**Hand-over after the visit to the school-supplies catalogue**

They want a four-servo desktop robot arm with a gripper, sold as a kit for classes that already program a Raspberry Pi 3 B+. They expect to sell 2,000 a year. Pupils build it, program it, take it apart and put it away.

What it must do:
- Carry 30 g in the jaws, 200 mm out from the turning axis, and drop it into a box 50 mm high.
- Pick parts 15 mm tall straight off the table.
- Hold anything from a card to a 10 mm round bar.
- Keep the part upright throughout, within 10°.
- Swing through at least 160°, and cross that arc in 5 s or less with the load at full reach.
- Stand free on the bench. Nothing may be clamped or stuck down, and it must not tip.

Limits:
- The base may take 165 x 90 mm of bench. The computer's sockets may stand out up to 20 mm on one side, and the arm may swing beyond the base.
- Under 500 g with the computer on board.
- The computer is 85 x 56 mm, with M2.5 holes on 58 x 49 mm and a 40-pin header at 2.54 mm pitch.
- The schools own a 5 V, 2.5 A adapter for each computer, and bench supplies of 6 to 12 V.
- Use is in dry classrooms, in lessons of an hour or two, often holding a pose while pupils talk. Children handle it, so no sharp edges.
- Pupils build it with small screwdrivers and spanners. No soldering or glue.

The maker assembles and packs in-house and has a mill, a lathe and a few printers. Moulders, casters, extruders, sheet-metal shops, platers, turned-part firms and board assemblers are all within a day's drive.

## Design

**What 30 g at 200 mm asks**

The hard cases are the load held straight out, and the same load straight out to one side, where a narrow base wants to fall over. Torque is modest. Weight out on the arm matters more than strength.

I take two 80 mm links. For reasons given below they stay 25° short of a straight line. Reach is then 16.5 mm from the base axis to the shoulder, 2 x 80 x cos 12.5° = 156 mm of arm, and 48 mm from wrist to mid-jaw: 221 mm. Links of 70 mm would give 201 mm, with nothing to spare.

**Keeping the part upright**

A servo at the wrist could level the gripper, but it would be a fifth one. Its 13.6 g would add 0.0136 x 9.81 x 0.08 = 0.011 N·m to each lifting servo. Two parallelograms do the job without power. A rear link ties the turret to a plate at the elbow, and a front link ties that plate to the gripper, so the gripper copies the turret's level.

**Both lifting servos on the turret**

Putting the elbow servo at the elbow is simpler, but moves 13.6 g outwards by 78 mm. That shifts the whole arm's balance by 13.6 x 78 / 465 = 2.3 mm, of the 10 mm that the base has to give, and adds 0.01 N·m at the shoulder. So both lifting servos sit on the turret, facing each other on the shoulder axis. The elbow servo turns a 33 mm crank, and an 80 mm rod carries its angle to a 33 mm tail on the forearm.

- Shoulder: about 70 g beyond the elbow x 9.81 x 0.08 m, plus the upper arm, is 0.06 N·m.
- Elbow: 59 g of gripper and load x 9.81 x 0.08 m, plus the forearm, is about 0.05 N·m.

An MG90S-size servo stalls at 0.2 N·m, and I allow half of that for long holding.

The rod loses leverage as it comes into line with the crank. The controller keeps shoulder lean and forearm dip within 65° of each other, which leaves 33 x cos 65° = 14 mm of lever. The rod then carries 0.05 / 0.014 = 3.6 N, or 14 N with the servo stalled.

**A base that does not fall over**

At full reach sideways, 30 g x 221 mm, the gripper's 29 g x 188 mm and about 2,800 g·mm of arm, turret and the computer's off-centre sockets act on 465 g. The weight bears about 32 mm off the middle line. The feet are 80 mm apart and their edges lie at 42.3 mm.

The base plate is therefore ballast as well as structure: 148 x 90 x 4 mm of aluminium, about 142 g. At 2 mm thick it would be 71 g lighter and the weight would bear at 37.8 mm. About 10 g more in the jaws would then tip the arm, or 7 g while it moves. At 3 mm it would take 18 g, or 15 g while it moves; at 4 mm it takes 27 g, or 23 g.

Forwards, the plate, computer and driver board hold the arm down. About the front feet they give some 17,400 g·mm, against 30 x 196 + 29 x 163 = 10,600 g·mm from load and gripper, and the links add little to that.

Speed also tips it. With the jaws more than 150 mm to either side, the controller moves at 60°/s with a 120°/s² ramp. Half a turn then takes 180/60 + 60/120 = 3.5 s. Nearer in, it uses 150°/s and 500°/s².

**Turning on the servo's own shaft**

A separate slewing bearing would guide the turret better, but adds parts and height. The turret instead sits on a 20 mm disc on the shaft of a standard MG996R-size servo. Turning needs little: 0.059 kg x (0.21 m)² x 8.7 rad/s² is about 0.02 N·m, against 1.27 N·m at stall. The larger servo is there for its shaft, 5.9 mm against 4.8 mm, because the arm tilts it with up to 0.15 N·m.

The servo hangs in a deck on 25 mm pillars. Its case screws reach 27.5 mm below the deck's top, which stands 29 mm above the base plate. That leaves 1.5 mm; 20 mm pillars would be too short.

**Thin plates on screw pivots**

Moulded nylon is the obvious rival. At roughly 1/28 of aluminium's stiffness, a link would need about three times the thickness, so the three plates at the right elbow would grow from 3.2 mm to about 9 mm. Fourteen shapes would also need fourteen moulds for 2,000 kits.

I use 5052-H32 sheet, laser-cut, and bent where needed with a 1 mm inside radius. Links, turret and brackets are 1 mm, fingers 2 mm, base plate and deck 4 mm. All are tumbled, the bent ones as blanks before bending, which takes the edges off for children's hands, and all are anodised. A 1 mm link, 8 mm wide, buckles at π² x 70,000 x 0.667 / 80² = 72 N, against 14 N.

The twelve pivots are M2.5 screws with nylon-insert nuts, eased until the plates swing, with 0.1 mm between plates. Spacers of 4 mm under the elbow servo bring its crank into the plane of the forearm bar, so the rod runs straight. The front link has a 1.2 mm joggle to meet the gripper's levelling ear without a washer.

**Jaws for a card and a bar**

Parallel-moving jaws would grip every width squarely, but need more links at the far end of the arm. Two swinging fingers with toothed roots, 18 mm apart, need one servo and one extra pivot. Their jaws meet flat when the fingers are parallel, which holds a card. On a 10 mm bar each finger stands about 9° open. The bar stays put if friction exceeds tan 9° = 0.16, and I count on 0.3. Half the servo's stall torque, shared by two fingers at 31 mm, presses with 0.05 / 0.031 = 1.6 N.

**Two supplies and four plugs**

All servos stalled take 1.45 + 3 x 0.5 = 2.95 A, more than the computer's adapter gives. The computer keeps its adapter. A driver board on its 40-pin header is to take 6 to 12 V from the bench supply and make 5 V, 4 A for the servos. Its converter, fuse and servo chip aren't in the model yet; their room and mass are still to be worked out. Only ground and the I2C signals are shared.

The micro servos have 250 mm leads, and the gripper's gets a 150 mm extension. Spare length lies in loops behind the base servo and is the slack for turning.

**Building it in class**

The driver board comes soldered, with caps on its bare pins. Pupils build the base, then the deck with its servo, then the turret on its disc. The shoulder servo and upper arm go in first, with screws driven through openings in the left wall. The elbow servo follows with its crank already on, tipped through the left window and swung square. The turret goes on its shaft, then the links, gripper, computer and plugs. Servos are centred under power before their horns go on. Every screwed joint undoes with the same tools.

**Against the brief**

- 30 g at 200 mm, over a 50 mm box: met. Reach is 221 mm, where the lowest screw is 64 mm above the table and a part gripped 10 mm up hangs to 58 mm; at 200 mm it can hang at 116 mm.
- 15 mm parts off the table: to be tested. The controller stops the jaws at 10 mm. At 6 mm droop would use most of the height, and the idler finger's screw hangs 3.9 mm below the jaws. At 10 mm the screw keeps 6.1 mm for droop, and the jaws still close below the top of the part. Table picks work only in a ring of roughly 175 to 200 mm, because dip ends at 67° and lean at 90°.
- Card to 10 mm bar: to be tested for friction; if the bar slips, the jaws need rubber facings.
- Upright within 10°: to be tested. Hole play of 0.2 mm a pivot, all taken one way, adds up to about 7° at the ends of travel.
- Swing: met, 180° against 160°. Crossing time: met, 3.5 s against 5 s.
- Standing free: to be tested. On estimated masses the weight bears at 14,900 / 465 = 32.0 mm at rest and 33.3 mm at worst, against 42.3 mm. At full side reach, about 27 g more in the jaws tips it at rest, and about 23 g more while it moves. A plate 80 mm wide, with its feet 70 mm apart, would save 16 g, but about 10 g more in the jaws would tip it at rest, and about 7 g more while it moves. Pupils will pick up more than that. A part over 53 g can tip the 90 mm plate too. That stays open: the buyer must name the heaviest part, and if it is over 53 g the controller must shorten the side reach.
- Bench space: met, 148 x 90 mm of 165 x 90 mm, with sockets 9.5 mm out of 20 mm; the plate may not be cut wider.
- Mass: 435 g by estimate, without the driver board's converter, fuse and servo chip; to be weighed with them.
- Computer fit: met, with M2.5 standoffs on 58 x 49 mm and a 2 x 20 socket at 2.54 mm. Supplies: to be tested, once the converter is laid out, for its heat with all servos stalled; the bench supply must give 20 W.
- Long holding: to be tested for heat; the shoulder's load is 60% of the torque I allow, but the gripper's squeeze takes all of it, and must be eased if that servo runs hot.
- Edges: to be tested, on the bent pieces and at screw tips and header pins. Left as cut, the bent pieces would be sharp where children hold them, so their blanks are tumbled too. Plastic caps cover the stacking pins and the three spare servo headers, which would otherwise stand bare, at a small cost per kit.
- Hand tools: no solder or glue, met, with only screws, nuts and plugs to fit. To be tried with a 2 mm blade: the shoulder servo's screws, through 2.2 mm holes, which must grow if it slips. Fitting the elbow servo is the awkward step.
- Rebuilding: to be tested. The lock nuts' nylon wears with each use, so the kit needs spares, in a number to be settled with the buyer.

There is no brake. When the servo supply is cut, the arm sinks.

design.py (build123d, millimetres) builds the pieces and their assembly, and ends with product, the parts list, where each made piece names the folder of its shop programs. Its other words: bodies: what moves as one, the first standing still; joins: how the copies of a body hold; joints: a tree, each at 0 in the pose drawn; loops: pins that close a linkage; couples: gears, screws, belts and cables; cables: drawn only; order: each copy with the way it comes from, and how far; show: about six seconds of the product at work; yearly: how many are made in a year; spec: the ratings, loads, sizes and flows of such a product; drives: what moves each axis; tools: tool points with their payload. Part 1 of 2:

FILE: design.py
"""Four-servo desktop arm in blue anodised aluminium sheet, with its Raspberry Pi and servo driver board.

The base axis stands on the origin, the gripper points to -x, and the robot's left side is -y.
"""

import math

from build123d import *


YAW = -2  # turret, from straight ahead
LEAN = 7  # upper arm, forward of upright
DIP = 39  # forearm, below level
SPREAD = 40  # each finger, open from parallel

# Travel that the controller allows, in the same angles
YAW_LIMITS = (-90, 90)
LEAN_LIMITS = (-20, 90)  # from 83 on, the gripper comes down to the table
DIP_LIMITS = (-13, 67)
SPREAD_LIMITS = (-3, 55)  # the jaws meet at 0; the rest takes up the play of teeth and pivot, and squeezes

# The arm stands free, so the controller ramps base, shoulder and elbow; degrees a second, and a second squared
BRISK, GENTLE = (150, 500), (60, 120)
SIDE_REACH = 150  # with the jaws further than this to either side, it moves gently

# Stock, holes and play
SHEET = 1  # links, turret and brackets
PLATE = 4  # base plate and deck
BEND_R = 1  # inside radius of every bend
END_PLAY = 0.1  # between plates on one pivot
M2_HOLE, M25_HOLE, M3_HOLE = 2.2, 2.7, 3.2
ACCESS_HOLE = 3.2  # lets a screwdriver with a 3 mm blade through to the screw opposite

# Base plate, feet, pillars and deck
BASE_L, BASE_W, BASE_R = 148, 90, 4.5
BASE_X = 45  # its middle, behind the base axis
FOOT_PITCH, FOOT_H = (140, 80), 6
PILLAR_PITCH, PILLAR_H = 50, 25
HEX_M3, HEX_M25 = 4.7, 4.5  # brass standoffs, across flats
DECK_L, DECK_W, DECK_R = 60, 58, 1
DECK_X = 10  # middle of deck, pillars and base servo
BASE_TOP = FOOT_H + PLATE
DECK_Z = BASE_TOP + PILLAR_H
DECK_TOP = DECK_Z + PLATE

# Standard servo, MG996R size; heights from the underside of its ears
BIG_L, BIG_W = 40.8, 20
BIG_BOTTOM, BIG_COVER, BIG_SEAM, BIG_BODY, BIG_CAP, BIG_BOSS = -26.5, -20.5, -2, 8.5, 11.5, 13
BIG_EAR_L, BIG_EAR_W, BIG_EAR_T = 54, 18.5, 2.5
BIG_EAR_PITCH, BIG_EAR_HOLE = (48.5, 10), 4
BIG_SPLINE_D, BIG_SPLINE_TEETH, BIG_SPLINE_TOP = 5.9, 25, 17
BIG_LEAD_Z = -22.5
BIG_CASE_HEAD = (3.4, 1)  # case screws, across and high
GROMMET_L, GROMMET_W, GROMMET_H = 4, 6.5, 3.6
WINDOW_PLAY = 0.4  # servo cases in their windows
DECK_WINDOW_L = 42  # room to tip the servo in, grommet first

# Servo disc, 25 teeth; heights from its underside
DISC_D, DISC_T, DISC_HUB_D, DISC_HUB_H, DISC_PCD = 20, 2, 8, 3, 14  # the hub lies 0.25 inside the four screw heads
DISC_PILOT = DISC_HUB_D + 0.2  # hole for its hub in the turret floor
DISC_SOCKET, DISC_SEAT = 0.5, 1.5  # top of the spline socket, seat of the centre screw

# Micro servo, MG90S size; heights from the mounting face of its ears
MICRO_L, MICRO_W = 22.8, 12.2
MICRO_BOTTOM, MICRO_COVER, MICRO_SEAM, MICRO_BODY, MICRO_CAP = -20.5, -15, -4, 3.5, 8
MICRO_EAR_L, MICRO_EAR_T, MICRO_EAR_PITCH = 32.4, 2.5, 28
MICRO_X = (MICRO_L - MICRO_W) / 2  # middle of the case, from its shaft
MICRO_BUMP_D, MICRO_BUMP_X = 6, 7.5
MICRO_CASE_HEAD = (1.8, 0.8)  # case screws, sunk flush
MICRO_SPLINE_D, MICRO_SPLINE_TEETH, MICRO_SPLINE_TOP = 4.8, 20, 11.8
MICRO_EARS = (MICRO_X - MICRO_EAR_PITCH / 2, MICRO_X + MICRO_EAR_PITCH / 2)
SPLINE_DEPTH, SPLINE_PLAY = 0.25, 0.02  # serration of both splines
LEAD_IN = 0.3  # chamfer on splines, hubs, sockets and spacers
SEAM = 0.2  # groove between the parts of a servo case

# Single-arm horn; heights from the face that bears on the link
HORN_FACE = 12.1  # above the servo's mounting face
HORN_HUB_D, HORN_HUB_H, HORN_T, HORN_SEAT = 7, 3.6, 1.5, 0.5
HORN_TIP_X, HORN_TIP_D = 13.5, 4.6
HORN_SCREW_X, HORN_HOLE_PITCH, HORN_HOLE_D = 9.5, 2, 1
HORN_SCREW_D, HORN_SCREW_L, HORN_SCREW_HOLE = 1.7, 5, 2
HORN_EYE_D, HORN_BOSS_D = 7.2, 10  # hole for the hub, and the link's end round it

# Nylon spacers
SPACER_D, SPACER_BORE = 7, 4.2
SPACER_SHIFT = 0.95  # the case pushes each spacer outward on its screw
SPACER_H = 4  # under the elbow servo and the gripper servo
IDLER_SPACER_H = 5  # tapped M2.5, so that it locks the idler's screw to the bracket

# The left rail turns on a shoulder washer; the rail's hole for it lets the shoulder horn's centre screw and its driver through
BUSH_D, BUSH_L, BUSH_FLANGE_D, BUSH_FLANGE_T = 4.8, 1.2, 6.5, 0.8
BUSH_HOLE = BUSH_D + 0.2

# Turret and shoulder post
TURRET_L, TURRET_W, TURRET_H, TURRET_R = 60, 42, 50, 6
TURRET_Z = DECK_TOP + BIG_SPLINE_TOP - DISC_SOCKET - SHEET
SHOULDER_X, SHOULDER_H = -16.5, 28  # from the base axis and the turret's underside
POST_H = SHOULDER_H - SHEET
POST_FOOT, POST_SCREW = 9, 5.4  # from the post's outer face
POST_SLOT = (-10, 1)  # y of its ends, in the turret floor; the post is set against the left rail

# Linkage
LINK_L, LINK_W = 80, 8
TAIL = 33  # crank, and the forearm's tail
ANCHOR = (32, 17.5)  # rear levelling link, from shoulder and from elbow
LEVEL = (-4.3, 12)  # front levelling link, from elbow and from wrist
PLATE_HOLLOW_R = 50  # the elbow plate's two hollow edges
STEP_X = 68  # where the upper arm's rails step out
WEB_FROM, WEB_TO = 29, 50
JOGGLE_FROM, JOGGLE_TO = 56, 66  # the front link's offset is bent in, where a flat link would be sprung across

# Gripper; x from the wrist pivot, forward negative
BRACKET_REAR, BRACKET_FRONT, BRACKET_TOP, BRACKET_R = 4.5, -28.5, 3.5, 1.5
BRACKET_W = 36
BRACKET_BOTTOM = -7
BRACKET_PITCH = 12
EAR_W, EAR_NECK = 7, 6
GRIP_X, IDLER_INSET = -17, 4.5
FINGER_T, FINGER_W, FINGER_R = 2, 8, 0.5
FINGER_KNEE, FINGER_TIP, JAW_HEEL, JAW_ROOT = 28.5, 35, 27, 24.5
MODULE, TEETH, PRESSURE_ANGLE, BACKLASH = 1.5, 12, 25, 0.2
GEAR_DISTANCE = MODULE * TEETH
JAW_Y = GEAR_DISTANCE / 2  # the jaws meet flat when the fingers are parallel

# Raspberry Pi 3 B+, in its own frame: x along the board from the card end, y from the HDMI edge
PI_L, PI_W, PI_T, PI_R = 85, 56, 1.5, 3
PI_PITCH, PI_INSET = (58, 49), 3.5
PI_X, STANDOFF_H = 87.5, 8  # middle of its four standoffs
STANDOFF_HOLE = 2.9  # M2.5, medium clearance
SPARE_ROWS = (83, 89)  # spare holes in the base plate for narrow controller boards
PI_USB_Y, PI_LAN_Y, PI_PORT_X = (29, 47), 10.25, 87
PI_POWER_X, PI_HDMI_X, PI_AUDIO_X = 10.6, 32, 53.5
PI_RIBBON_SOCKETS = ((4, 28), (45, 11.5))
PI_PROCESSOR, PI_RADIO, PI_NETWORK_CHIP, PI_POWER_CHIP, PI_CARD = (27, 31), (12, 42), (57, 30), (14, 12), (5, 28)
PI_CHOKES = ((8.5, 9.5), (14, 18), (20, 10))
PI_CAPACITORS = [(x, 14.5) for x in (2.5, 5, 7.5)] + [(x, 17.5) for x in (19, 22, 25, 28, 31, 34)]
PI_POE = (61.5, 46.4)  # four-pin header
PI_OVERHANG = 1  # HDMI and power sockets, past the edge

# Driver board, Raspberry Pi Zero HAT outline, in its own frame about its middle
HAT_L, HAT_W, HAT_T, HAT_R = 65, 30, 1.6, 3
HAT_PITCH, HAT_HOLE = (58, 23), 3
PIN_PITCH, PIN_W, PIN_HOLE = 2.54, 0.64, 1  # 0.1 inch headers
GPIO_PINS, GPIO_Y = 20, HAT_PITCH[1] / 2
STRIP_H, PIN_H, PIN_TAIL, SOCKET_H, STACK_PIN_H = 2.5, 6, 3, 8.5, 9
CAP_T = 1  # caps, over the ends of the pins that no plug covers
BANK_PINS, BANKS, BANK_PITCH = 4, 4, 5 * PIN_PITCH
SERVO_ROW_Y = -10.5  # supply row; signal lies in front of it and ground behind
SPARE_X, SPARE_PINS = 30, 5  # holes for another controller's supply and I2C
TERMINAL_X, TERMINAL_Y, TERMINAL_PITCH = -28, -0.5, 3.5
TERMINAL_L, TERMINAL_W, TERMINAL_H, TERMINAL_PIN, TERMINAL_HOLE = 7.5, 7, 8.5, 0.9, 1.2
CLAMP_L, CLAMP_W, CLAMP_H, CLAMP_Z = 6, 2.3, 3, 1  # the terminal's two wire clamps
PLUG_W, PLUG_T, PLUG_H = 7.8, 2.5, 14  # JR servo plug
SHROUD_W, SHROUD_T, SHROUD_H, SHROUD_DEPTH = 10.4, 4, 18, 8
CONTACT_W = 0.6  # its sprung contacts pinch the pins
CORE_D = 1.2  # one core of a servo lead
JOINT_X, JOINT_OFF, JOINT_Z, JOINT_LEAN = 26, 3, 67, 12  # the extension's joint hangs beside the right wall

# The stack across the arm: y of each plate's right face
WALL_Y = TURRET_W / 2 - SHEET
LAYER = SHEET + END_PLAY
RIGHT_BAR_Y = WALL_Y - END_PLAY
ELBOW_PLATE_Y = RIGHT_BAR_Y - LAYER
RIGHT_TAB_Y = ELBOW_PLATE_Y - LAYER
JOGGLE = WALL_Y - LAYER - RIGHT_TAB_Y  # from behind the elbow plate to behind the levelling ear
BRACKET_Y = TURRET_W / 2 - BRACKET_W / 2  # its middle
LEFT_FLANGE_Y = TURRET_W / 2 - BRACKET_W + SHEET
LEFT_BAR_Y = LEFT_FLANGE_Y + LAYER
LEFT_TAB_Y = LEFT_BAR_Y + LAYER
FORK_W = RIGHT_TAB_Y - LEFT_TAB_Y + SHEET  # over the upper arm's tabs
ARM_Y = RIGHT_TAB_Y - FORK_W / 2  # its middle
RAILS_W = 2 * (TURRET_W / 2 - HORN_FACE + SHEET - ARM_Y)  # over its rails
POST_Y = ARM_Y - RAILS_W / 2 - END_PLAY
POST_SCREW_Y = POST_Y - SHEET + POST_SCREW
IDLER_Y = LEFT_FLANGE_Y - SHEET + IDLER_INSET
GRIP_Y = IDLER_Y + GEAR_DISTANCE
GRIP_SERVO_Z = BRACKET_BOTTOM + SHEET + SPACER_H
FINGER_Z = GRIP_SERVO_Z - HORN_FACE

UP = (Align.CENTER, Align.CENTER, Align.MIN)
DOWN = (Align.CENTER, Align.CENTER, Align.MAX)


def grid(pitch, x=0, y=0):
    """The four corners of a hole pattern about x, y."""
    return [(x + i * pitch[0] / 2, y + j * pitch[1] / 2) for i in (-1, 1) for j in (-1, 1)]


def polar(length, angle):
    return Vector(length, 0).rotate(Axis.Z, angle)


FEET = grid(FOOT_PITCH, BASE_X)
PILLARS = grid((PILLAR_PITCH, PILLAR_PITCH), DECK_X)
STANDOFFS = grid(PI_PITCH[::-1], PI_X)
SPARE_HOLES = [(x, side * PI_PITCH[0] / 2) for x in SPARE_ROWS for side in (-1, 1)]
BIG_EARS = grid(BIG_EAR_PITCH, DECK_X)
BIG_CASE_SCREWS = grid((BIG_L - 4.5, BIG_W - 4.5), DECK_X)
MICRO_CASE_SCREWS = grid((MICRO_L - 2.6, MICRO_W - 2.6), MICRO_X)[::3]
DISC_HOLES = [polar(DISC_PCD / 2, 90 * k) for k in range(4)]
PI_HOLES = grid(PI_PITCH, PI_INSET + PI_PITCH[0] / 2, PI_W / 2)
BANK_X = [(k - (BANKS - 1) / 2) * BANK_PITCH for k in range(BANKS)]
CHANNEL_X = [x + (k - (BANK_PINS - 1) / 2) * PIN_PITCH for x in BANK_X for k in range(BANK_PINS)]
SPARE_PADS = [(SPARE_X, (k - (SPARE_PINS - 1) / 2) * PIN_PITCH) for k in range(SPARE_PINS)]
TERMINAL_PINS = [(TERMINAL_X, TERMINAL_Y + side * TERMINAL_PITCH / 2) for side in (-1, 1)]


# ---------------------------------------------------------------- sketches that several pieces share


def bent_section(*corners):
    """The section of a bent sheet, from the corners of its middle line."""
    with BuildSketch(mode=Mode.PRIVATE) as section:
        with BuildLine():
            FilletPolyline(*corners, radius=BEND_R + SHEET / 2)
        trace(line_width=SHEET)
    return section.sketch


def strip(x0, x1, width=LINK_W):
    """A strip along x with round ends about x0 and x1."""
    with BuildSketch(mode=Mode.PRIVATE) as outline:
        with Locations(((x0 + x1) / 2, 0)):
            SlotCenterToCenter(x1 - x0, width)
    return outline.sketch


def horn_holes():
    """The eye for a horn's hub, and two holes along its arm."""
    with BuildSketch(mode=Mode.PRIVATE) as holes:
        Circle(HORN_EYE_D / 2)
        with Locations((HORN_SCREW_X, 0), (HORN_TIP_X, 0)):
            Circle(HORN_SCREW_HOLE / 2)
    return holes.sketch


def micro_window():
    """The window and the two ear holes for a micro servo whose shaft is on the origin."""
    with BuildSketch(mode=Mode.PRIVATE) as window:
        with Locations((MICRO_X, 0)):
            Rectangle(MICRO_L + WINDOW_PLAY, MICRO_W + WINDOW_PLAY)
        with Locations([(x, 0) for x in MICRO_EARS]):
            Circle(M2_HOLE / 2)
    return window.sketch


def post_slot():
    """The slot across the turret floor for the shoulder post's screw."""
    with BuildSketch(mode=Mode.PRIVATE) as slot:
        with Locations((SHOULDER_X, sum(POST_SLOT) / 2)):
            SlotCenterToCenter(POST_SLOT[1] - POST_SLOT[0], M25_HOLE, rotation=90)
    return slot.sketch


def serration(diameter, teeth):
    """A servo spline."""
    with BuildSketch(mode=Mode.PRIVATE) as star:
        Polygon(*[polar(diameter / 2 - SPLINE_DEPTH * (k % 2), 180 * k / teeth) for k in range(2 * teeth)], align=None)
    return star.sketch


def gear(phase):
    """An involute wheel with a tooth at the angle phase; each flank is an arc through three points of its involute."""
    pitch_r = MODULE * TEETH / 2
    base_r = pitch_r * math.cos(math.radians(PRESSURE_ANGLE))
    tip_r, root_r = pitch_r + MODULE, pitch_r - 1.25 * MODULE

    def half_tooth(r):
        involute = lambda radius: math.tan(a := math.acos(min(base_r / radius, 1))) - a
        return math.degrees((math.pi * MODULE - BACKLASH) / 4 / pitch_r + involute(pitch_r) - involute(r))

    with BuildSketch(mode=Mode.PRIVATE) as wheel:
        with BuildLine():
            for k in range(TEETH):
                middle = phase + 360 * k / TEETH
                at = lambda r, side, turn=0: polar(r, middle + turn + side * half_tooth(r))
                for side in (-1, 1):
                    Line(at(root_r, side), at(base_r, side))
                    ThreePointArc(at(base_r, side), at(pitch_r + MODULE / 4, side), at(tip_r, side))
                Line(at(tip_r, -1), at(tip_r, 1))
                Line(at(root_r, 1), at(root_r, -1, 360 / TEETH))
        make_face()
        fillet([v for v in wheel.vertices() if abs(math.hypot(v.X, v.Y) - root_r) < 0.01], 0.3 * MODULE)
    return wheel.sketch


def finger(phase, side):
    """A finger along x on its toothed root; its jaw lies toward side * y."""
    half = FINGER_W / 2
    corners = [(0, -half), (FINGER_KNEE, -half), (FINGER_TIP, JAW_Y), (JAW_HEEL, JAW_Y), (JAW_ROOT, half), (0, half)]
    root = gear(phase)
    with BuildSketch(mode=Mode.PRIVATE) as outline:
        Polygon(*[(x, side * y) for x, y in corners][::side], align=None)
        fillet(outline.vertices().filter_by_position(Axis.X, JAW_ROOT, FINGER_TIP), FINGER_R)
        add(root)
    return outline.sketch


# ---------------------------------------------------------------- made pieces


def make_base_plate():
    with BuildPart() as plate:
        with BuildSketch():
            with Locations((BASE_X, 0)):
                RectangleRounded(BASE_L, BASE_W, BASE_R)
            with Locations(FEET + PILLARS):
                Circle(M3_HOLE / 2, mode=Mode.SUBTRACT)
            with Locations(STANDOFFS + SPARE_HOLES):  # Raspberry Pi pattern, M2.5
                Circle(STANDOFF_HOLE / 2, mode=Mode.SUBTRACT)
        extrude(amount=PLATE)
    return plate.part


def make_deck():
    with BuildPart() as deck:
        with BuildSketch():
            with Locations((DECK_X, 0)):
                RectangleRounded(DECK_L, DECK_W, DECK_R)
                RectangleRounded(DECK_WINDOW_L, BIG_W + WINDOW_PLAY, 0.5, mode=Mode.SUBTRACT)  # standard servo
            with Locations(PILLARS + BIG_EARS):
                Circle(M3_HOLE / 2, mode=Mode.SUBTRACT)
        extrude(amount=PLATE)
    return deck.part


def make_turret():
    y, z = (TURRET_W - SHEET) / 2, SHEET / 2
    section = bent_section((-y, TURRET_H), (-y, z), (y, z), (y, TURRET_H))
    slot, on_axis = post_slot(), Plane.XZ * Pos(SHOULDER_X, SHOULDER_H)
    window = micro_window()  # alike in both walls; the left ear holes lie under the spacers
    with BuildPart() as turret:
        extrude(Plane.YZ * section, amount=TURRET_L / 2, both=True)
        fillet(turret.edges().filter_by(Axis.Y).group_by(Axis.Z)[-1], TURRET_R)
        extrude(on_axis * window, amount=TURRET_W, both=True, mode=Mode.SUBTRACT)
        with BuildSketch(Plane.XZ):  # anchor of the levelling link, right wall only
            with Locations((SHOULDER_X + ANCHOR[0], SHOULDER_H + ANCHOR[1])):
                Circle(M25_HOLE / 2)
        extrude(amount=-TURRET_W, mode=Mode.SUBTRACT)
        with BuildSketch():
            Circle(DISC_PILOT / 2)  # 25T servo disc
            with Locations(DISC_HOLES):
                Circle(M3_HOLE / 2)
            add(slot)
        extrude(amount=SHEET, mode=Mode.SUBTRACT)
    return turret.part


def make_shoulder_post():
    """Stands on z = 0 with its outer face on y = 0; the foot points to +y."""
    middle = SHEET / 2
    section = bent_section((middle, POST_H), (middle, middle), (POST_FOOT, middle))
    with BuildPart() as post:
        extrude(Plane.YZ * section, amount=LINK_W / 2, both=True)
        fillet(post.edges().filter_by(Axis.Z).group_by(Axis.Y)[-1], BRACKET_R)
        with BuildSketch(Plane.XZ):
            with Locations((0, POST_H)):
                Circle(LINK_W / 2)
        extrude(amount=-SHEET)
        with Locations(Plane.XZ * Pos(0, POST_H), Pos(0, POST_SCREW, SHEET)):
            Hole(M25_HOLE / 2, SHEET)
    return post.part


def make_upper_arm():
    """Along x from the shoulder; the web lies behind the rails at -y, and the horn's rail at -z."""
    rail_z, tab_z, back = (RAILS_W - SHEET) / 2, (FORK_W - SHEET) / 2, -(LINK_W / 2 + BEND_R + SHEET / 2)
    rail = bent_section((0, rail_z), (STEP_X, rail_z), (STEP_X, tab_z), (LINK_L, tab_z))
    web = bent_section((0, -rail_z), (back, -rail_z), (back, rail_z), (0, rail_z))
    for_horn = horn_holes()
    with BuildPart() as arm:
        extrude(Plane.XZ * rail, amount=LINK_W / 2, both=True)
        with Locations((0, 0, rail_z), (LINK_L, 0, tab_z)):
            Cylinder(LINK_W / 2, SHEET)
        mirror(about=Plane.XY)
        extrude(Plane.YZ.offset(WEB_FROM) * web, amount=WEB_TO - WEB_FROM, dir=(1, 0, 0))
        with Locations((0, 0, -rail_z)):
            Cylinder(HORN_BOSS_D / 2, SHEET)
        extrude(Plane.XY.offset(-rail_z) * for_horn, amount=SHEET, both=True, mode=Mode.SUBTRACT)
        Hole(BUSH_HOLE / 2)
        with Locations((LINK_L, 0)):
            Hole(M25_HOLE / 2)
    return arm.part


def make_crank():
    outline, for_horn = strip(0, TAIL), horn_holes()
    with BuildPart() as crank:
        with BuildSketch():
            add(outline)
            Circle(HORN_BOSS_D / 2)
            add(for_horn, mode=Mode.SUBTRACT)
            with Locations((TAIL, 0)):
                Circle(M25_HOLE / 2, mode=Mode.SUBTRACT)
        extrude(amount=SHEET)
    return crank.part


def flat_link(*pivots):
    outline = strip(min(pivots), max(pivots))
    with BuildPart() as link:
        with BuildSketch():
            add(outline)
            with Locations([(x, 0) for x in pivots]):
                Circle(M25_HOLE / 2, mode=Mode.SUBTRACT)
        extrude(amount=SHEET)
    return link.part


def make_link():
    """Drive rod, rear levelling link and right forearm bar."""
    return flat_link(0, LINK_L)


def make_front_link():
    """The front levelling link, along x from the elbow plate; its far end is set off toward -z, against the levelling ear."""
    near, far = SHEET / 2, SHEET / 2 - JOGGLE
    section = bent_section((0, near), (JOGGLE_FROM, near), (JOGGLE_TO, far), (LINK_L, far))
    with BuildPart() as link:
        extrude(Plane.XZ * section, amount=LINK_W / 2, both=True)
        with Locations((0, 0, near), (LINK_L, 0, far)):
            Cylinder(LINK_W / 2, SHEET)
            Hole(M25_HOLE / 2)
    return link.part


def make_forearm_bar():
    return flat_link(-TAIL, 0, LINK_L)


def make_elbow_plate():
    elbow, rear, front, r = Vector(0, 0), Vector(ANCHOR), Vector(LEVEL), LINK_W / 2

    def hollow_centre(a, b):
        """Centre of the hollow edge that touches the eyes a and b, to the right of a to b."""
        out = math.sqrt((PLATE_HOLLOW_R + r) ** 2 - (b - a).length ** 2 / 4)
        return (a + b) / 2 + (b - a).normalized().rotate(Axis.Z, -90) * out

    toward = lambda eye, point: eye + (point - eye).normalized() * r
    below, above = hollow_centre(elbow, rear), hollow_centre(rear, front)
    ahead = (elbow - front).normalized().rotate(Axis.Z, -90) * r
    with BuildPart() as plate:
        with BuildSketch():
            with BuildLine():
                lower = RadiusArc(toward(elbow, below), toward(rear, below), PLATE_HOLLOW_R)
                eye = TangentArc(lower @ 1, toward(rear, above), tangent=lower % 1)
                upper = TangentArc(eye @ 1, toward(front, above), tangent=eye % 1)
                TangentArc(upper @ 1, front + ahead, tangent=upper % 1)
                edge = Line(front + ahead, elbow + ahead)
                TangentArc(edge @ 1, lower @ 0, tangent=edge % 1)
            make_face()
            with Locations(elbow, rear, front):
                Circle(M25_HOLE / 2, mode=Mode.SUBTRACT)
        extrude(amount=SHEET)
    return plate.part


def make_gripper_bracket():
    """About the wrist axis, midway between its flanges."""
    y, z = (BRACKET_W - SHEET) / 2, BRACKET_BOTTOM + SHEET / 2
    section = bent_section((-y, BRACKET_TOP), (-y, z), (y, z), (y, BRACKET_TOP))
    window, floor = micro_window(), Plane.XY.offset(BRACKET_BOTTOM)
    with BuildPart() as bracket:
        extrude(Plane.YZ.offset(BRACKET_FRONT) * section, amount=BRACKET_REAR - BRACKET_FRONT, dir=(1, 0, 0))
        fillet(bracket.edges().filter_by(Axis.Y).group_by(Axis.Z)[-1], BRACKET_R)
        with Locations([Plane.XZ * Pos(-k * BRACKET_PITCH, 0) for k in range(3)]):
            Hole(M25_HOLE / 2)
        with BuildSketch(Plane.XZ):  # left flange, opposite the ear's screws
            with Locations([(-k * BRACKET_PITCH, 0) for k in (1, 2)]):
                Circle(ACCESS_HOLE / 2)
        extrude(amount=BRACKET_W, mode=Mode.SUBTRACT)
        extrude(floor * Pos(GRIP_X, GRIP_Y - BRACKET_Y) * window, amount=SHEET, mode=Mode.SUBTRACT)
        with Locations((GRIP_X, IDLER_Y - BRACKET_Y)):
            Hole(M25_HOLE / 2)
    return bracket.part


def make_levelling_ear():
    """In the side plane, about the wrist axis."""
    foot, top = Vector(-BRACKET_PITCH, 0), Vector(LEVEL)
    outline = strip(-2 * BRACKET_PITCH, -BRACKET_PITCH, EAR_W)
    with BuildPart() as ear:
        with BuildSketch():
            add(outline)
            with Locations((foot + top) / 2):
                Rectangle((top - foot).length, EAR_NECK, rotation=Vector(1, 0).get_angle(top - foot))
            with Locations(top):
                Circle(LINK_W / 2)
            with Locations(top, foot, foot * 2):
                Circle(M25_HOLE / 2, mode=Mode.SUBTRACT)
        extrude(amount=SHEET)
    return ear.part


def make_driven_finger():
    outline, for_horn = finger(0, 1), horn_holes()
    with BuildPart() as piece:
        with BuildSketch():
            add(outline)
            add(for_horn, mode=Mode.SUBTRACT)
        extrude(amount=FINGER_T)
    return piece.part


def make_idler_finger():
    outline = finger(180 / TEETH, -1)
    with BuildPart() as piece:
        with BuildSketch():
            add(outline)
            Circle(M25_HOLE / 2, mode=Mode.SUBTRACT)
        extrude(amount=FINGER_T)
    return piece.part


def make_driver_board():
    with BuildPart() as board:
        with BuildSketch():
            RectangleRounded(HAT_L, HAT_W, HAT_R)
            with Locations(grid(HAT_PITCH)):
                Circle(HAT_HOLE / 2, mode=Mode.SUBTRACT)
            with Locations((0, GPIO_Y)), GridLocations(PIN_PITCH, PIN_PITCH, GPIO_PINS, 2):
                Circle(PIN_HOLE / 2, mode=Mode.SUBTRACT)
            with Locations([(x, SERVO_ROW_Y) for x in BANK_X]), GridLocations(PIN_PITCH, PIN_PITCH, BANK_PINS, 3):
                Circle(PIN_HOLE / 2, mode=Mode.SUBTRACT)
            with Locations(SPARE_PADS):
                Circle(PIN_HOLE / 2, mode=Mode.SUBTRACT)
            with Locations(TERMINAL_PINS):
                Circle(TERMINAL_HOLE / 2, mode=Mode.SUBTRACT)
        extrude(amount=HAT_T)
    return board.part


# ---------------------------------------------------------------- bought: servos and their fittings


def seam(length, width, radius):
    """The groove round a servo case where two of its parts meet."""
    with BuildSketch(mode=Mode.PRIVATE) as ring:
        Rectangle(length + SEAM, width + SEAM)
        RectangleRounded(length - 2 * SEAM, width - 2 * SEAM, radius - SEAM, mode=Mode.SUBTRACT)
    return ring.sketch


def cross_recess(head_d):
    with BuildSketch(mode=Mode.PRIVATE) as cross:
        Rectangle(0.6 * head_d, 0.14 * head_d)
        Rectangle(0.14 * head_d, 0.6 * head_d)
    return cross.sketch


def make_case_screw(head_d, head_h):
    """The head of a screw that holds a servo's case together; it hangs from z = 0."""
    cross = cross_recess(head_d)
    with BuildPart() as head:
        Cylinder(head_d / 2, head_h, align=DOWN)
        fillet(head.edges().group_by(Axis.Z)[0], 0.4 * head_h)
        extrude(Plane.XY.offset(-head_h) * cross, amount=0.7 * head_h, mode=Mode.SUBTRACT)
    return head.part


def make_base_servo_case():
    corner_r, boss_d, cap_l, rib_w, bulge_d, bulge_out = 1.5, 13, 33, 1.5, 17, 2
    groove = seam(BIG_L, BIG_W, corner_r)
    with BuildPart() as case:
        with BuildSketch(Plane.XY.offset(BIG_BOTTOM)):
            with Locations((DECK_X, 0)):
                RectangleRounded(BIG_L, BIG_W, corner_r)
        extrude(amount=BIG_BODY - BIG_BOTTOM)
        chamfer(case.edges().group_by(Axis.Z)[0], 0.4)
        for z in (BIG_COVER, BIG_SEAM):
            extrude(Pos(DECK_X, 0, z) * groove, amount=SEAM, mode=Mode.SUBTRACT)
        with BuildSketch():  # ears, slotted for rubber grommets
            with Locations((DECK_X, 0)):
                RectangleRounded(BIG_EAR_L, BIG_EAR_W, corner_r)
            with Locations(BIG_EARS):
                Circle(BIG_EAR_HOLE / 2, mode=Mode.SUBTRACT)
            with Locations(grid((BIG_EAR_L, BIG_EAR_PITCH[1]), DECK_X)):
                Rectangle(BIG_EAR_L - BIG_EAR_PITCH[0], BIG_EAR_HOLE / 2, mode=Mode.SUBTRACT)
        extrude(amount=BIG_EAR_T)
        with BuildSketch(Plane.XZ):  # rib on each ear
            with Locations((DECK_X, BIG_EAR_T)):
                Trapezoid(BIG_EAR_L, BIG_EAR_T, 17, align=(Align.CENTER, Align.MIN))
        extrude(amount=rib_w / 2, both=True)
        with BuildSketch(Plane.XY.offset(BIG_BODY)):  # gear cap
            Circle(BIG_EAR_W / 2)
            Rectangle(cap_l - BIG_EAR_W / 2, BIG_EAR_W, align=(Align.MIN, Align.CENTER))
        extrude(amount=BIG_CAP - BIG_BODY)
        chamfer(case.edges().group_by(Axis.Z)[-1], 0.8)
        Cylinder(boss_d / 2, BIG_BOSS, align=UP)
        with Locations((cap_l + bulge_out - (BIG_EAR_W + bulge_d) / 2, 0, BIG_BODY)):  # bulge over the first gear
            Cylinder(bulge_d / 2, (BIG_CAP - BIG_BODY) / 2, align=UP)
        with Locations((0, 0, BIG_BOSS)):  # output bearing
            Hole((BIG_SPLINE_D + 0.05) / 2, BIG_BOSS - BIG_BODY)
    return case.part


def make_base_servo_grommet():
    with BuildPart() as grommet:
        with BuildSketch(Plane.YZ):
            RectangleRounded(GROMMET_W, GROMMET_H, 0.8)
        extrude(amount=-GROMMET_L)
    return grommet.part


def output_shaft(diameter, teeth, bottom, neck, top, thread):
    spline = serration(diameter, teeth)
    with BuildPart() as shaft:
        with Locations((0, 0, bottom)):
            Cylinder(diameter / 2, neck - bottom, align=UP)
        extrude(Plane.XY.offset(neck) * spline, amount=top - neck)
        with Locations((0, 0, top)):
            Cone(diameter / 2 - LEAD_IN + top - bottom, diameter / 2 - LEAD_IN, top - bottom, align=DOWN, mode=Mode.INTERSECT)
            Hole(thread / 2, 2 * thread)
    return shaft.part


def make_base_servo_output():
    return output_shaft(BIG_SPLINE_D, BIG_SPLINE_TEETH, BIG_BODY, BIG_BOSS + 0.3, BIG_SPLINE_TOP, 3)


def make_servo_disc():
    socket = serration(BIG_SPLINE_D + SPLINE_PLAY, BIG_SPLINE_TEETH)
    with BuildPart() as disc:
        Cylinder(DISC_D / 2, DISC_T, align=UP)
        Cylinder(DISC_HUB_D / 2, DISC_HUB_H, align=DOWN)
        chamfer(disc.edges().group_by(Axis.Z)[0] + disc.edges().group_by(Axis.Z)[-1], LEAD_IN)
        extrude(Plane.XY.offset(-DISC_HUB_H) * socket, amount=DISC_HUB_H + DISC_SOCKET, mode=Mode.SUBTRACT)
        with Locations((0, 0, -DISC_HUB_H)):
            Cone(BIG_SPLINE_D / 2 + LEAD_IN, BIG_SPLINE_D / 2 - LEAD_IN, 2 * LEAD_IN, align=UP, mode=Mode.SUBTRACT)
        with Locations((0, 0, DISC_T)):
            CounterBoreHole(M3_HOLE / 2, 3, DISC_T - DISC_SEAT)
        with Locations(DISC_HOLES):
            Hole(3 / 2)
    return disc.part


def make_micro_servo_case():
    corner_r, (head_d, head_h) = 0.6, MICRO_CASE_HEAD
    groove = seam(MICRO_L, MICRO_W, corner_r)
    with BuildPart() as case:
        with BuildSketch(Plane.XY.offset(MICRO_BOTTOM)):
            with Locations((MICRO_X, 0)):
                RectangleRounded(MICRO_L, MICRO_W, corner_r)
        extrude(amount=MICRO_BODY - MICRO_BOTTOM)
        for z in (MICRO_COVER, MICRO_SEAM):
            extrude(Pos(MICRO_X, 0, z) * groove, amount=SEAM, mode=Mode.SUBTRACT)
        with BuildSketch():  # slotted ears
            with Locations((MICRO_X, 0)):
                RectangleRounded(MICRO_EAR_L, MICRO_W, corner_r)
            with Locations([(x, 0) for x in MICRO_EARS]):
                Circle(M2_HOLE / 2, mode=Mode.SUBTRACT)
            with Locations([(MICRO_X + side * MICRO_EAR_L / 2, 0) for side in (-1, 1)]):
                Rectangle(MICRO_EAR_L - MICRO_EAR_PITCH, M2_HOLE / 2, mode=Mode.SUBTRACT)
        extrude(amount=-MICRO_EAR_T)
        with BuildSketch(Plane.XY.offset(MICRO_BODY)):  # gear cap
            Circle(MICRO_W / 2 - SEAM)
            SlotCenterPoint((MICRO_BUMP_X / 2, 0), (MICRO_BUMP_X, 0), MICRO_BUMP_D)
        extrude(amount=MICRO_CAP - MICRO_BODY)
        with Locations((0, 0, MICRO_CAP)):  # output bearing
            Hole((MICRO_SPLINE_D + 0.05) / 2, MICRO_CAP - MICRO_BODY)
        with Locations([(x, y, MICRO_BOTTOM) for x, y in MICRO_CASE_SCREWS]):
            Cylinder(head_d / 2, head_h, align=UP, mode=Mode.SUBTRACT)
        with Locations((MICRO_X, 0, MICRO_BOTTOM)):  # the gate's dimple
            Cylinder(head_d / 2, SEAM, align=UP, mode=Mode.SUBTRACT)
        with Locations((-MICRO_W / 2, 0, MICRO_COVER)):  # the lead's way out
            Box(2 * SEAM, 3 * CORE_D + SEAM, CORE_D + SEAM, mode=Mode.SUBTRACT)
    return case.part


def make_micro_servo_output():
    return output_shaft(MICRO_SPLINE_D, MICRO_SPLINE_TEETH, MICRO_BODY, MICRO_CAP + 0.3, MICRO_SPLINE_TOP, 2.5)


def make_horn():
    socket = serration(MICRO_SPLINE_D + SPLINE_PLAY, MICRO_SPLINE_TEETH)
    with BuildPart() as horn:
        with BuildSketch():
            Circle(HORN_HUB_D / 2)
            with Locations((HORN_TIP_X, 0)):
                Circle(HORN_TIP_D / 2)
            Polygon((0, -HORN_HUB_D / 2), (HORN_TIP_X, -HORN_TIP_D / 2), (HORN_TIP_X, HORN_TIP_D / 2), (0, HORN_HUB_D / 2), align=None)
            with Locations((HORN_SCREW_X, 0)), GridLocations(HORN_HOLE_PITCH, 0, 5, 1):
                Circle(HORN_HOLE_D / 2, mode=Mode.SUBTRACT)
            with Locations((HORN_SCREW_X, 0)):  # pilot of the tapping screw
                Circle(0.75 * HORN_SCREW_D / 2, mode=Mode.SUBTRACT)
        extrude(amount=HORN_T)
        Cylinder(HORN_HUB_D / 2, HORN_HUB_H, align=DOWN)
        chamfer(horn.edges().group_by(Axis.Z)[0], LEAD_IN)
        extrude(Plane.XY.offset(MICRO_SPLINE_TOP - HORN_FACE) * socket, amount=-HORN_HUB_H, mode=Mode.SUBTRACT)
        with Locations((0, 0, -HORN_HUB_H)):
            Cone(MICRO_SPLINE_D / 2 + LEAD_IN, MICRO_SPLINE_D / 2 - LEAD_IN, 2 * LEAD_IN, align=UP, mode=Mode.SUBTRACT)
        with Locations((0, 0, HORN_T)):
            CounterBoreHole(M25_HOLE / 2, MICRO_SPLINE_D / 2, HORN_T - HORN_SEAT)
    return horn.part


# ---------------------------------------------------------------- bought: fasteners

PITCH = {2: 0.4, 2.5: 0.45, 3: 0.5}
PAN_HEAD = {HORN_SCREW_D: (3.2, 1.1), 2: (3.5, 1.3), 2.5: (4.5, 1.7), 3: (5.5, 2)}  # JIS B 1111, across and high
NUT = {2: (4, 1.6), 2.5: (5, 2), 3: (5.5, 2.4)}  # ISO 4032, across flats and high
LOCK_NUT_H = 3.5  # M2.5 nylon-insert nut of the DIN 985 pattern, with the ring in its crown


def make_screw(d, length):
    head_d, head_h = PAN_HEAD[d]
    cross = cross_recess(head_d)
    with BuildPart() as screw:
        Cylinder(head_d / 2, head_h, align=UP)
        fillet(screw.edges().group_by(Axis.Z)[-1], 0.45 * head_h)
        Cylinder(d / 2, length, align=DOWN)
        chamfer(screw.edges().group_by(Axis.Z)[0], 0.12 * d)
        extrude(Plane.XY.offset(head_h) * cross, amount=-0.7 * head_h, mode=Mode.SUBTRACT)
    return screw.part


def make_nut(d, locking=False):
    flats, height = NUT[d]
    with BuildPart() as nut:
        Cylinder(0.58 * flats, height, align=UP)
        chamfer(nut.edges().filter_by(GeomType.CIRCLE), 0.08 * flats)
        with BuildSketch():
            RegularPolygon(flats / 2, 6, major_radius=False)
        extrude(amount=height, mode=Mode.INTERSECT)
        if locking:
            Cylinder(0.48 * flats, LOCK_NUT_H, align=UP)
            fillet(nut.edges().group_by(Axis.Z)[-1], 0.1 * flats)
            with Locations((0, 0, LOCK_NUT_H)):  # the crown is rolled over the ring
                Cylinder(0.35 * flats, 0.3, align=DOWN, mode=Mode.SUBTRACT)
        Hole(d / 2)
    return nut.part


def make_standoff(d, flats, length):
    with BuildPart() as standoff:
        with BuildSketch():
            RegularPolygon(flats / 2, 6, major_radius=False)
            Circle(d / 2, mode=Mode.SUBTRACT)
        extrude(amount=length)
        chamfer(standoff.edges().filter_by(GeomType.CIRCLE), LEAD_IN)
    return standoff.part


def make_spacer(outside, bore, length):
    with BuildPart() as spacer:
        Cylinder(outside / 2, length, align=UP)
        Hole(bore / 2)
        chamfer(spacer.edges().filter_by(GeomType.CIRCLE).group_by(SortBy.RADIUS)[0], LEAD_IN)
    return spacer.part


def make_shoulder_washer():
    """Its sleeve ends on z = 0."""
    with BuildPart() as washer:
        Cylinder(BUSH_D / 2, BUSH_L, align=UP)
        chamfer(washer.edges().group_by(Axis.Z)[0], END_PLAY)
        with Locations((0, 0, BUSH_L)):
            Cylinder(BUSH_FLANGE_D / 2, BUSH_FLANGE_T, align=UP)
        Hole(M25_HOLE / 2)
    return washer.part


# ---------------------------------------------------------------- bought: the computer; its parts stand on z = 0


def make_computer_board():
    with BuildPart() as board:
        with BuildSketch():
            RectangleRounded(PI_L, PI_W, PI_R, align=Align.MIN)
            with Locations(PI_HOLES):
                Circle(M25_HOLE / 2, mode=Mode.SUBTRACT)
        extrude(amount=-PI_T)
    return board.part


MOUTH = (Align.MAX, Align.CENTER, Align.MIN)  # sockets open toward +x, with the mouth on x = 0
USB_L, USB_W, USB_H, USB_MOUTHS, USB_DEPTH = 17, 14.4, 15.6, (1.2, 9.6), 9
USB_A = (12.5, 5.1)  # USB 2.0 type A receptacle
LAN_L, LAN_W, LAN_H, LAN_DEPTH = 21, 16, 13.5, 14
RJ45 = (11.8, 8.4)
LAMP_W, LAMP_H, LAMP_Y, LAMP_Z = 3, 1.4, 4.6, 1  # the two lamps in its mouth
RIBBON_L, RIBBON_WAYS = 3, 15  # at 1 mm pitch


def make_usb_socket():
    with BuildPart() as socket:
        Box(USB_L, USB_W, USB_H, align=MOUTH)
        fillet(socket.edges().filter_by(Axis.X).group_by(Axis.Z)[-1], 0.6)
        with Locations((0, 0, USB_MOUTHS[0])):  # flared lips
            Box(0.4, USB_W + 1.4, USB_H - 2 * USB_MOUTHS[0], align=MOUTH)
            Box(0.4, USB_A[0] - 1, USB_H - USB_MOUTHS[0] + 0.6, align=MOUTH)
        with Locations([(0, 0, z) for z in USB_MOUTHS]):
            Box(USB_DEPTH, *USB_A, align=MOUTH, mode=Mode.SUBTRACT)
        for side in (-1, 1):  # spring fingers on top, windows and dimples in the sides
            with Locations([(-USB_DEPTH / 2, y * USB_W / 4 + side, USB_H) for y in (-1, 1)]):
                Box(6, 0.5, 0.8, rotation=(0, 0, -6 * side), mode=Mode.SUBTRACT)
            for z in USB_MOUTHS:
                with Locations((-USB_DEPTH / 2, side * USB_W / 2, z + USB_A[1] / 2)):
                    Box(2.6, 0.8, 1.6, mode=Mode.SUBTRACT)
                with Locations((-0.7 * USB_L, side * USB_W / 2, z + USB_A[1] / 2)):
                    Cylinder(0.9, 0.8, rotation=(90, 0, 0), mode=Mode.SUBTRACT)
            with Locations((-USB_L / 2, side * USB_W / 2, USB_H / 2)):
                Box(7, 0.8, 0.8, mode=Mode.SUBTRACT)
    return socket.part


def make_usb_insert():
    """The tongue in one mouth, on its back wall."""
    with BuildPart() as insert:
        with Locations((1 - USB_DEPTH, 0, 0)):
            Box(1, *USB_A, align=MOUTH)
        with Locations((-0.5, 0, USB_A[1] / 2)):
            Box(USB_DEPTH - 1, 11.1, 1.85, align=MOUTH)
    return insert.part


def make_network_socket():
    with BuildPart() as socket:
        Box(LAN_L, LAN_W, LAN_H, align=MOUTH)
        with Locations((0, 0, 0.5)):
            Box(LAN_DEPTH, LAN_W - 2, LAN_H - 2.5, align=MOUTH, mode=Mode.SUBTRACT)
    return socket.part


def make_network_insert():
    with BuildPart() as insert:
        with Locations((0, 0, 0.5)):
            Box(LAN_DEPTH, LAN_W - 2, LAN_H - 2.5, align=MOUTH)
        with Locations((0, 0, 2.7)):
            Box(LAN_DEPTH - 1, *RJ45, align=MOUTH, mode=Mode.SUBTRACT)
        with Locations((0, 0, 1)):  # latch way
            Box(LAN_DEPTH - 1, 4.2, 2, align=MOUTH, mode=Mode.SUBTRACT)
        with Locations([(0, side * LAMP_Y, LAMP_Z) for side in (-1, 1)]):
            Box(LAMP_W, LAMP_W, LAMP_H, align=MOUTH, mode=Mode.SUBTRACT)
    return insert.part


def make_network_lamp():
    with BuildPart() as lamp:
        Box(LAMP_W, LAMP_W, LAMP_H, align=MOUTH)
    return lamp.part


def d_shell(width, height, depth):
    """A socket shell with two cut corners, its tongue and two latch slots."""
    with BuildPart() as shell:
        Box(depth, width, height, align=MOUTH)
        chamfer(shell.edges().filter_by(Axis.X).group_by(Axis.Z)[0], height / 3)
        offset(amount=-height / 12, openings=shell.faces().sort_by(Axis.X)[-1], kind=Kind.INTERSECTION)
        with Locations((-height / 24 - 0.5, 0, height / 2)):
            Box(depth - 0.5 - height / 12, 0.7 * width, height / 5, align=MOUTH)
        with Locations((-0.4 * depth, 0, height)), GridLocations(0, width / 2, 1, 2):
            Box(0.4 * depth, width / 10, height / 3, mode=Mode.SUBTRACT)
    return shell.part


def make_hdmi_socket():
    return d_shell(15, 6, 11.5)


def make_power_socket():
    return d_shell(7.6, 2.8, 5.6)


def make_audio_socket():
    with BuildPart() as socket:
        Box(12.5, 7, 6, align=MOUTH)
        with Locations(Plane.YZ * Pos(0, 3)):
            Cylinder(2.9, 5)
            Hole(3.5 / 2, 10)
            Cylinder(3.5 / 2, 5, mode=Mode.SUBTRACT)
    return socket.part


def make_ribbon_socket():
    with BuildPart() as socket:
        Box(RIBBON_L, 20.5, 5.5, align=UP)
        with Locations((0, 0, 5.5)):
            Box(4, 22.4, 1.4, align=DOWN)
            Box(0.6, 16.2, 4, align=DOWN, mode=Mode.SUBTRACT)
    return socket.part


def make_ribbon_tails():
    """The solder tails along the socket's -x side."""
    with BuildPart() as tails:
        with Locations((-RIBBON_L / 2, 0)), GridLocations(0, 1, 1, RIBBON_WAYS):
            Box(1.2, 0.35, 0.8, align=MOUTH)
    return tails.part


def make_package(length, width, height):
    """A chip, choke, capacitor or shield can, or the memory card."""
    with BuildPart() as package:
        with BuildSketch():
            RectangleRounded(length, width, 0.4)
        extrude(amount=height)
    return package.part


# ---------------------------------------------------------------- bought: headers, terminal and plugs


def make_pins(columns, rows, bottom, top):
    with BuildPart() as pins:
        with BuildSketch(Plane.XY.offset(bottom)):
            with GridLocations(PIN_PITCH, PIN_PITCH, columns, rows):
                Rectangle(PIN_W, PIN_W)
        extrude(amount=top - bottom)
    return pins.part


def make_insulator(columns, rows, height):
    with BuildPart() as body:
        with BuildSketch():
            Rectangle(columns * PIN_PITCH, rows * PIN_PITCH)
            with GridLocations(PIN_PITCH, PIN_PITCH, columns, rows):
                Rectangle(PIN_W, PIN_W, mode=Mode.SUBTRACT)
            if height == STRIP_H:  # notches where a pin strip breaks
                with GridLocations(PIN_PITCH, rows * PIN_PITCH, columns + 1, 2):
                    Rectangle(0.6, 0.6, rotation=45, mode=Mode.SUBTRACT)
        extrude(amount=height)
    return body.part


def make_pin_cap(columns, rows, pin_h):
    """Stands on z = 0, over pins that rise to pin_h."""
    with BuildPart() as cap:
        Box(columns * PIN_PITCH, rows * PIN_PITCH, pin_h + CAP_T, align=UP)
        chamfer(cap.edges().group_by(Axis.Z)[-1], LEAD_IN)
        with GridLocations(PIN_PITCH, PIN_PITCH, columns, rows):
            Box(PIN_W, PIN_W, pin_h, align=UP, mode=Mode.SUBTRACT)
    return cap.part


def make_terminal():
    """Wires enter from -x."""
    w, h = TERMINAL_W / 2, TERMINAL_H
    with BuildPart() as block:
        with BuildSketch(Plane.XZ):
            Polygon((-w, 0), (w, 0), (w, 0.6 * h), (0.65 * w, h), (-0.6 * w, h), (-w, 0.55 * h), align=None)
        extrude(amount=TERMINAL_L / 2, both=True)
        with GridLocations(0, TERMINAL_PITCH, 1, 2):
            Cylinder(TERMINAL_PIN / 2, CLAMP_Z, align=UP, mode=Mode.SUBTRACT)
            with Locations((0, 0, h)):
                Cylinder(1.35, 1, align=DOWN, mode=Mode.SUBTRACT)
                Box(2.4, 0.5, 1.6, align=DOWN, mode=Mode.SUBTRACT)
            with Locations((-w, 0, CLAMP_Z)):
                Box(TERMINAL_W + CLAMP_L, CLAMP_W, CLAMP_H, align=UP, mode=Mode.SUBTRACT)
    return block.part


def make_terminal_clamp():
    """The metal cage in one mouth of the terminal, with its solder pin."""
    with BuildPart() as cage:
        with BuildSketch(Plane.YZ * Pos(0, CLAMP_Z + CLAMP_H / 2)):
            Rectangle(CLAMP_W, CLAMP_H)
            Rectangle(CLAMP_W - 0.7, CLAMP_H - 1.2, mode=Mode.SUBTRACT)
        extrude(amount=CLAMP_L / 2, both=True)
        with Locations((0, 0, CLAMP_Z)):
            Cylinder(TERMINAL_PIN / 2, CLAMP_Z + PIN_TAIL, align=DOWN)
    return cage.part

def make_plug():
    """Its three ways lie along y, and open downward on z = 0."""
    with BuildPart() as plug:
        Box(PLUG_T, PLUG_W, PLUG_H, align=UP)
        chamfer(plug.edges().filter_by(Axis.Z).group_by(Axis.X)[-1], 0.5)  # key
        with GridLocations(0, PIN_PITCH, 1, 3):
            Box(CONTACT_W, CONTACT_W, PIN_H + 0.5, align=UP, mode=Mode.SUBTRACT)
            with Locations((0, 0, PLUG_H)):
                Box(1.6, 1.6, 2, align=DOWN, mode=Mode.SUBTRACT)
            with Locations((-PLUG_T / 2, 0, PIN_H)):  # latch windows
                Box(0.6, 1.5, 2.5, mode=Mode.SUBTRACT)
    return plug.part


def make_extension_socket():
    """A plug seats on z = 0; the lead leaves downward."""
    with BuildPart() as socket:
        with Locations((0, 0, SHROUD_DEPTH)):
            Box(SHROUD_T, SHROUD_W, SHROUD_H, align=DOWN)
        Box(PLUG_T, PLUG_W, PLUG_H + 2, align=DOWN)
        Box(PLUG_T + 0.1, PLUG_W + 0.1, SHROUD_DEPTH, align=UP, mode=Mode.SUBTRACT)
        with GridLocations(0, PIN_PITCH, 1, 3):
            Box(PIN_W, PIN_W, PIN_H, align=UP)
    return socket.part


# ---------------------------------------------------------------- places

# Pivots in the arm's side plane, as (x, z)
UPPER_ANGLE, FOREARM_ANGLE = 90 + LEAN, 180 + DIP
SHOULDER = Vector(SHOULDER_X, TURRET_Z + SHOULDER_H)
ELBOW = SHOULDER + polar(LINK_L, UPPER_ANGLE)
WRIST = ELBOW + polar(LINK_L, FOREARM_ANGLE)
CRANK_PIN, TAIL_PIN = SHOULDER + polar(TAIL, DIP), ELBOW + polar(TAIL, DIP)
ANCHOR_PIN, PLATE_REAR = SHOULDER + Vector(ANCHOR), ELBOW + Vector(ANCHOR)
PLATE_FRONT, EAR_PIN = ELBOW + Vector(LEVEL), WRIST + Vector(LEVEL)

TURN = Rot(0, 0, YAW)
FLIP = Rot(180, 0, 0)
FLATS = Rot(0, 0, 30)  # a nut with its flats toward x


def leftward(point, y, angle=0):
    """A frame on a pivot of the side plane, whose z points to the robot's left and whose x rises by angle."""
    return TURN * Pos(point.X, y, point.Y) * Rot(90, 0, 0) * Rot(0, 0, angle)


def rightward(point, y, angle=0):
    return leftward(point, y, angle) * FLIP


def lifted(z):
    return Pos(0, 0, z)


BASE_SERVO = lifted(DECK_TOP)
FLOOR = TURN * lifted(TURRET_Z)
DISC = FLOOR * lifted(SHEET)
GRIPPER = TURN * Pos(WRIST.X, 0, WRIST.Y)
SHOULDER_SERVO = leftward(SHOULDER, TURRET_W / 2)
ELBOW_SERVO = rightward(SHOULDER, -TURRET_W / 2 - SPACER_H)
GRIP_SERVO = GRIPPER * Pos(GRIP_X, GRIP_Y, GRIP_SERVO_Z) * FLIP
MICRO_SERVOS = (SHOULDER_SERVO, ELBOW_SERVO, GRIP_SERVO)
OUTPUTS = [servo * Rot(0, 0, angle) for servo, angle in zip(MICRO_SERVOS, (UPPER_ANGLE, -DIP, SPREAD - 180))]
HORNS = [output * lifted(HORN_FACE) for output in OUTPUTS]
DRIVEN_FINGER = GRIPPER * Pos(GRIP_X, GRIP_Y, FINGER_Z) * Rot(0, 0, 180 - SPREAD)
IDLER = GRIPPER * Pos(GRIP_X, IDLER_Y, 0)
EAR_PLACES = [Pos(x, 0) for x in MICRO_EARS]
SPACER_PLACES = [Pos(x + side * SPACER_SHIFT, 0) for x, side in zip(MICRO_EARS, (-1, 1))]
EAR_BOLTS = [WRIST - Vector(k * BRACKET_PITCH, 0) for k in (1, 2)]

PI_TOP = BASE_TOP + STANDOFF_H + PI_T
PI = Pos(PI_X + PI_W / 2, -PI_PITCH[0] / 2 - PI_INSET, PI_TOP) * Rot(0, 0, 90)
PI_EDGE = Rot(0, 0, -90)  # sockets on the HDMI edge
GPIO = PI * Pos(HAT_L / 2, PI_W - PI_INSET)
HAT = GPIO * Pos(0, -GPIO_Y, STRIP_H + SOCKET_H)
HEADERS = [HAT * Pos(x, SERVO_ROW_Y, HAT_T) for x in BANK_X]
PLUGS = [HAT * Pos(x, SERVO_ROW_Y, HAT_T + STRIP_H) for x in CHANNEL_X[:BANK_PINS]]
LEAD_JOINT = TURN * Pos(JOINT_X, TURRET_W / 2 + JOINT_OFF, JOINT_Z) * Rot(0, -JOINT_LEAN, 0) * Rot(0, 0, 90)

# Pivot screws: where the head bears, with z pointing out of the head, and the plates' whole thickness.
# Each screw leaves 3.9 or more for its nut, so that full thread runs through the whole nylon ring and the tip stands out.
TWO_PLATES, THREE_PLATES = SHEET + LAYER, SHEET + 2 * LAYER
PIVOTS = {
    "crank": (rightward(CRANK_PIN, LEFT_TAB_Y), TWO_PLATES),
    "tail": (leftward(TAIL_PIN, LEFT_BAR_Y - SHEET), TWO_PLATES),
    "left elbow": (leftward(ELBOW, LEFT_BAR_Y - SHEET), TWO_PLATES),
    "anchor": (rightward(ANCHOR_PIN, TURRET_W / 2), TWO_PLATES),
    "plate rear": (rightward(PLATE_REAR, RIGHT_BAR_Y), TWO_PLATES),
    "plate front": (rightward(PLATE_FRONT, ELBOW_PLATE_Y), TWO_PLATES),
    "left wrist": (leftward(WRIST, LEFT_FLANGE_Y - SHEET), TWO_PLATES),
    "right wrist": (rightward(WRIST, TURRET_W / 2), TWO_PLATES),
    "ear": (rightward(EAR_PIN, WALL_Y), TWO_PLATES),
    "right elbow": (rightward(ELBOW, RIGHT_BAR_Y), THREE_PLATES),
    "post": (leftward(SHOULDER, POST_Y - SHEET), SHEET + BUSH_L + BUSH_FLANGE_T),
    "idler": (IDLER * lifted(BRACKET_BOTTOM + SHEET), BRACKET_BOTTOM + SHEET - FINGER_Z),
}
PIVOT_HEADS = [place for place, _ in PIVOTS.values()]

if __name__ == "__main__":
    link, horn, plug = make_link(), make_horn(), make_plug()
    micro_case, micro_output = make_micro_servo_case(), make_micro_servo_output()
    m3x8, m3x10, m3x6, m3x5 = (make_screw(3, length) for length in (8, 10, 6, 5))
    m25x4, m25x5, m25x6, m25x8, m25x12 = (make_screw(2.5, length) for length in (4, 5, 6, 8, 12))
    m2x10, horn_screw = make_screw(2, 10), make_screw(HORN_SCREW_D, HORN_SCREW_L)
    m2_nut, m25_nut, m3_nut, lock_nut = make_nut(2), make_nut(2.5), make_nut(3), make_nut(2.5, locking=True)
    foot, pillar = make_standoff(3, HEX_M3, FOOT_H), make_standoff(3, HEX_M3, PILLAR_H)
    standoff = make_standoff(2.5, HEX_M25, STANDOFF_H)
    spacer, big_head, micro_head = make_spacer(SPACER_D, SPACER_BORE, SPACER_H), make_case_screw(*BIG_CASE_HEAD), make_case_screw(*MICRO_CASE_HEAD)
    usb_socket, usb_insert, ribbon_socket = make_usb_socket(), make_usb_insert(), make_ribbon_socket()
    lamp, ribbon_tails, terminal_clamp = make_network_lamp(), make_ribbon_tails(), make_terminal_clamp()
    choke, capacitor = make_package(4, 4, 2), make_package(1.25, 2, 1.2)
    header_strip, header_pins = make_insulator(BANK_PINS, 1, STRIP_H), make_pins(BANK_PINS, 3, -PIN_TAIL, STRIP_H + PIN_H)
    header_cap = make_pin_cap(BANK_PINS, 3, PIN_H)

    assembly = Compound(children=[
        lifted(FOOT_H) * make_base_plate(),  # Base plate-1
        *[Pos(x, y, 0) * foot for x, y in FEET],  # Foot
        *[Pos(x, y, BASE_TOP) * m3x8 for x, y in FEET],  # Foot screw
        *[Pos(x, y, BASE_TOP) * pillar for x, y in PILLARS],  # Pillar
        *[Pos(x, y, FOOT_H) * FLIP * m3x8 for x, y in PILLARS],  # Pillar screw
        lifted(DECK_Z) * make_deck(),  # Deck-1
        *[Pos(x, y, DECK_TOP) * m3x8 for x, y in PILLARS],  # Deck screw
        BASE_SERVO * make_base_servo_case(),  # Base servo case-1
        BASE_SERVO * Pos(DECK_X - BIG_L / 2, 0, BIG_LEAD_Z) * make_base_servo_grommet(),  # Base servo grommet-1
        *[BASE_SERVO * Pos(x, y, BIG_BOTTOM) * big_head for x, y in BIG_CASE_SCREWS],  # Base servo case screw
        BASE_SERVO * TURN * make_base_servo_output(),  # Base servo output-1
        *[BASE_SERVO * Pos(x, y, BIG_EAR_T) * m3x10 for x, y in BIG_EARS],  # Base servo screw
        *[Pos(x, y, DECK_Z) * FLIP * FLATS * m3_nut for x, y in BIG_EARS],  # Base servo nut
        FLOOR * make_turret(),  # Turret-1
        DISC * make_servo_disc(),  # Servo disc-1
        *[FLOOR * Pos(at) * FLIP * m3x6 for at in DISC_HOLES],  # Disc screw
        DISC * lifted(DISC_SEAT) * m3x5,  # Disc centre screw-1
        DISC * Pos(SHOULDER_X, POST_Y - SHEET) * make_shoulder_post(),  # Shoulder post-1
        FLOOR * Pos(SHOULDER_X, POST_SCREW_Y) * FLIP * m25x5,  # Post screw-1
        DISC * Pos(SHOULDER_X, POST_SCREW_Y, SHEET) * m25_nut,  # Post nut-1
        *[servo * micro_case for servo in MICRO_SERVOS],  # Micro servo case
        *[servo * Pos(x, y, MICRO_BOTTOM + MICRO_CASE_HEAD[1]) * micro_head for servo in MICRO_SERVOS for x, y in MICRO_CASE_SCREWS],  # Micro servo case screw
        *[output * micro_output for output in OUTPUTS],  # Micro servo output
        *[place * horn for place in HORNS],  # Horn
        *[place * lifted(HORN_SEAT) * m25x4 for place in HORNS],  # Horn centre screw
        *[place * Pos(HORN_SCREW_X, 0, -t) * FLIP * horn_screw for place, t in zip(HORNS, (SHEET, SHEET, FINGER_T))],  # Horn screw
        *[SHOULDER_SERVO * ear * lifted(SHEET) * m2x10 for ear in EAR_PLACES],  # Shoulder servo screw
        *[SHOULDER_SERVO * ear * lifted(-MICRO_EAR_T) * FLIP * FLATS * m2_nut for ear in EAR_PLACES],  # Servo nut
        *[ELBOW_SERVO * place * spacer for place in SPACER_PLACES],  # Elbow servo spacer
        *[ELBOW_SERVO * ear * lifted(-MICRO_EAR_T) * FLIP * m2x10 for ear in EAR_PLACES],  # Servo screw
        *[ELBOW_SERVO * ear * lifted(SPACER_H + SHEET) * FLATS * m2_nut for ear in EAR_PLACES],  # Servo nut
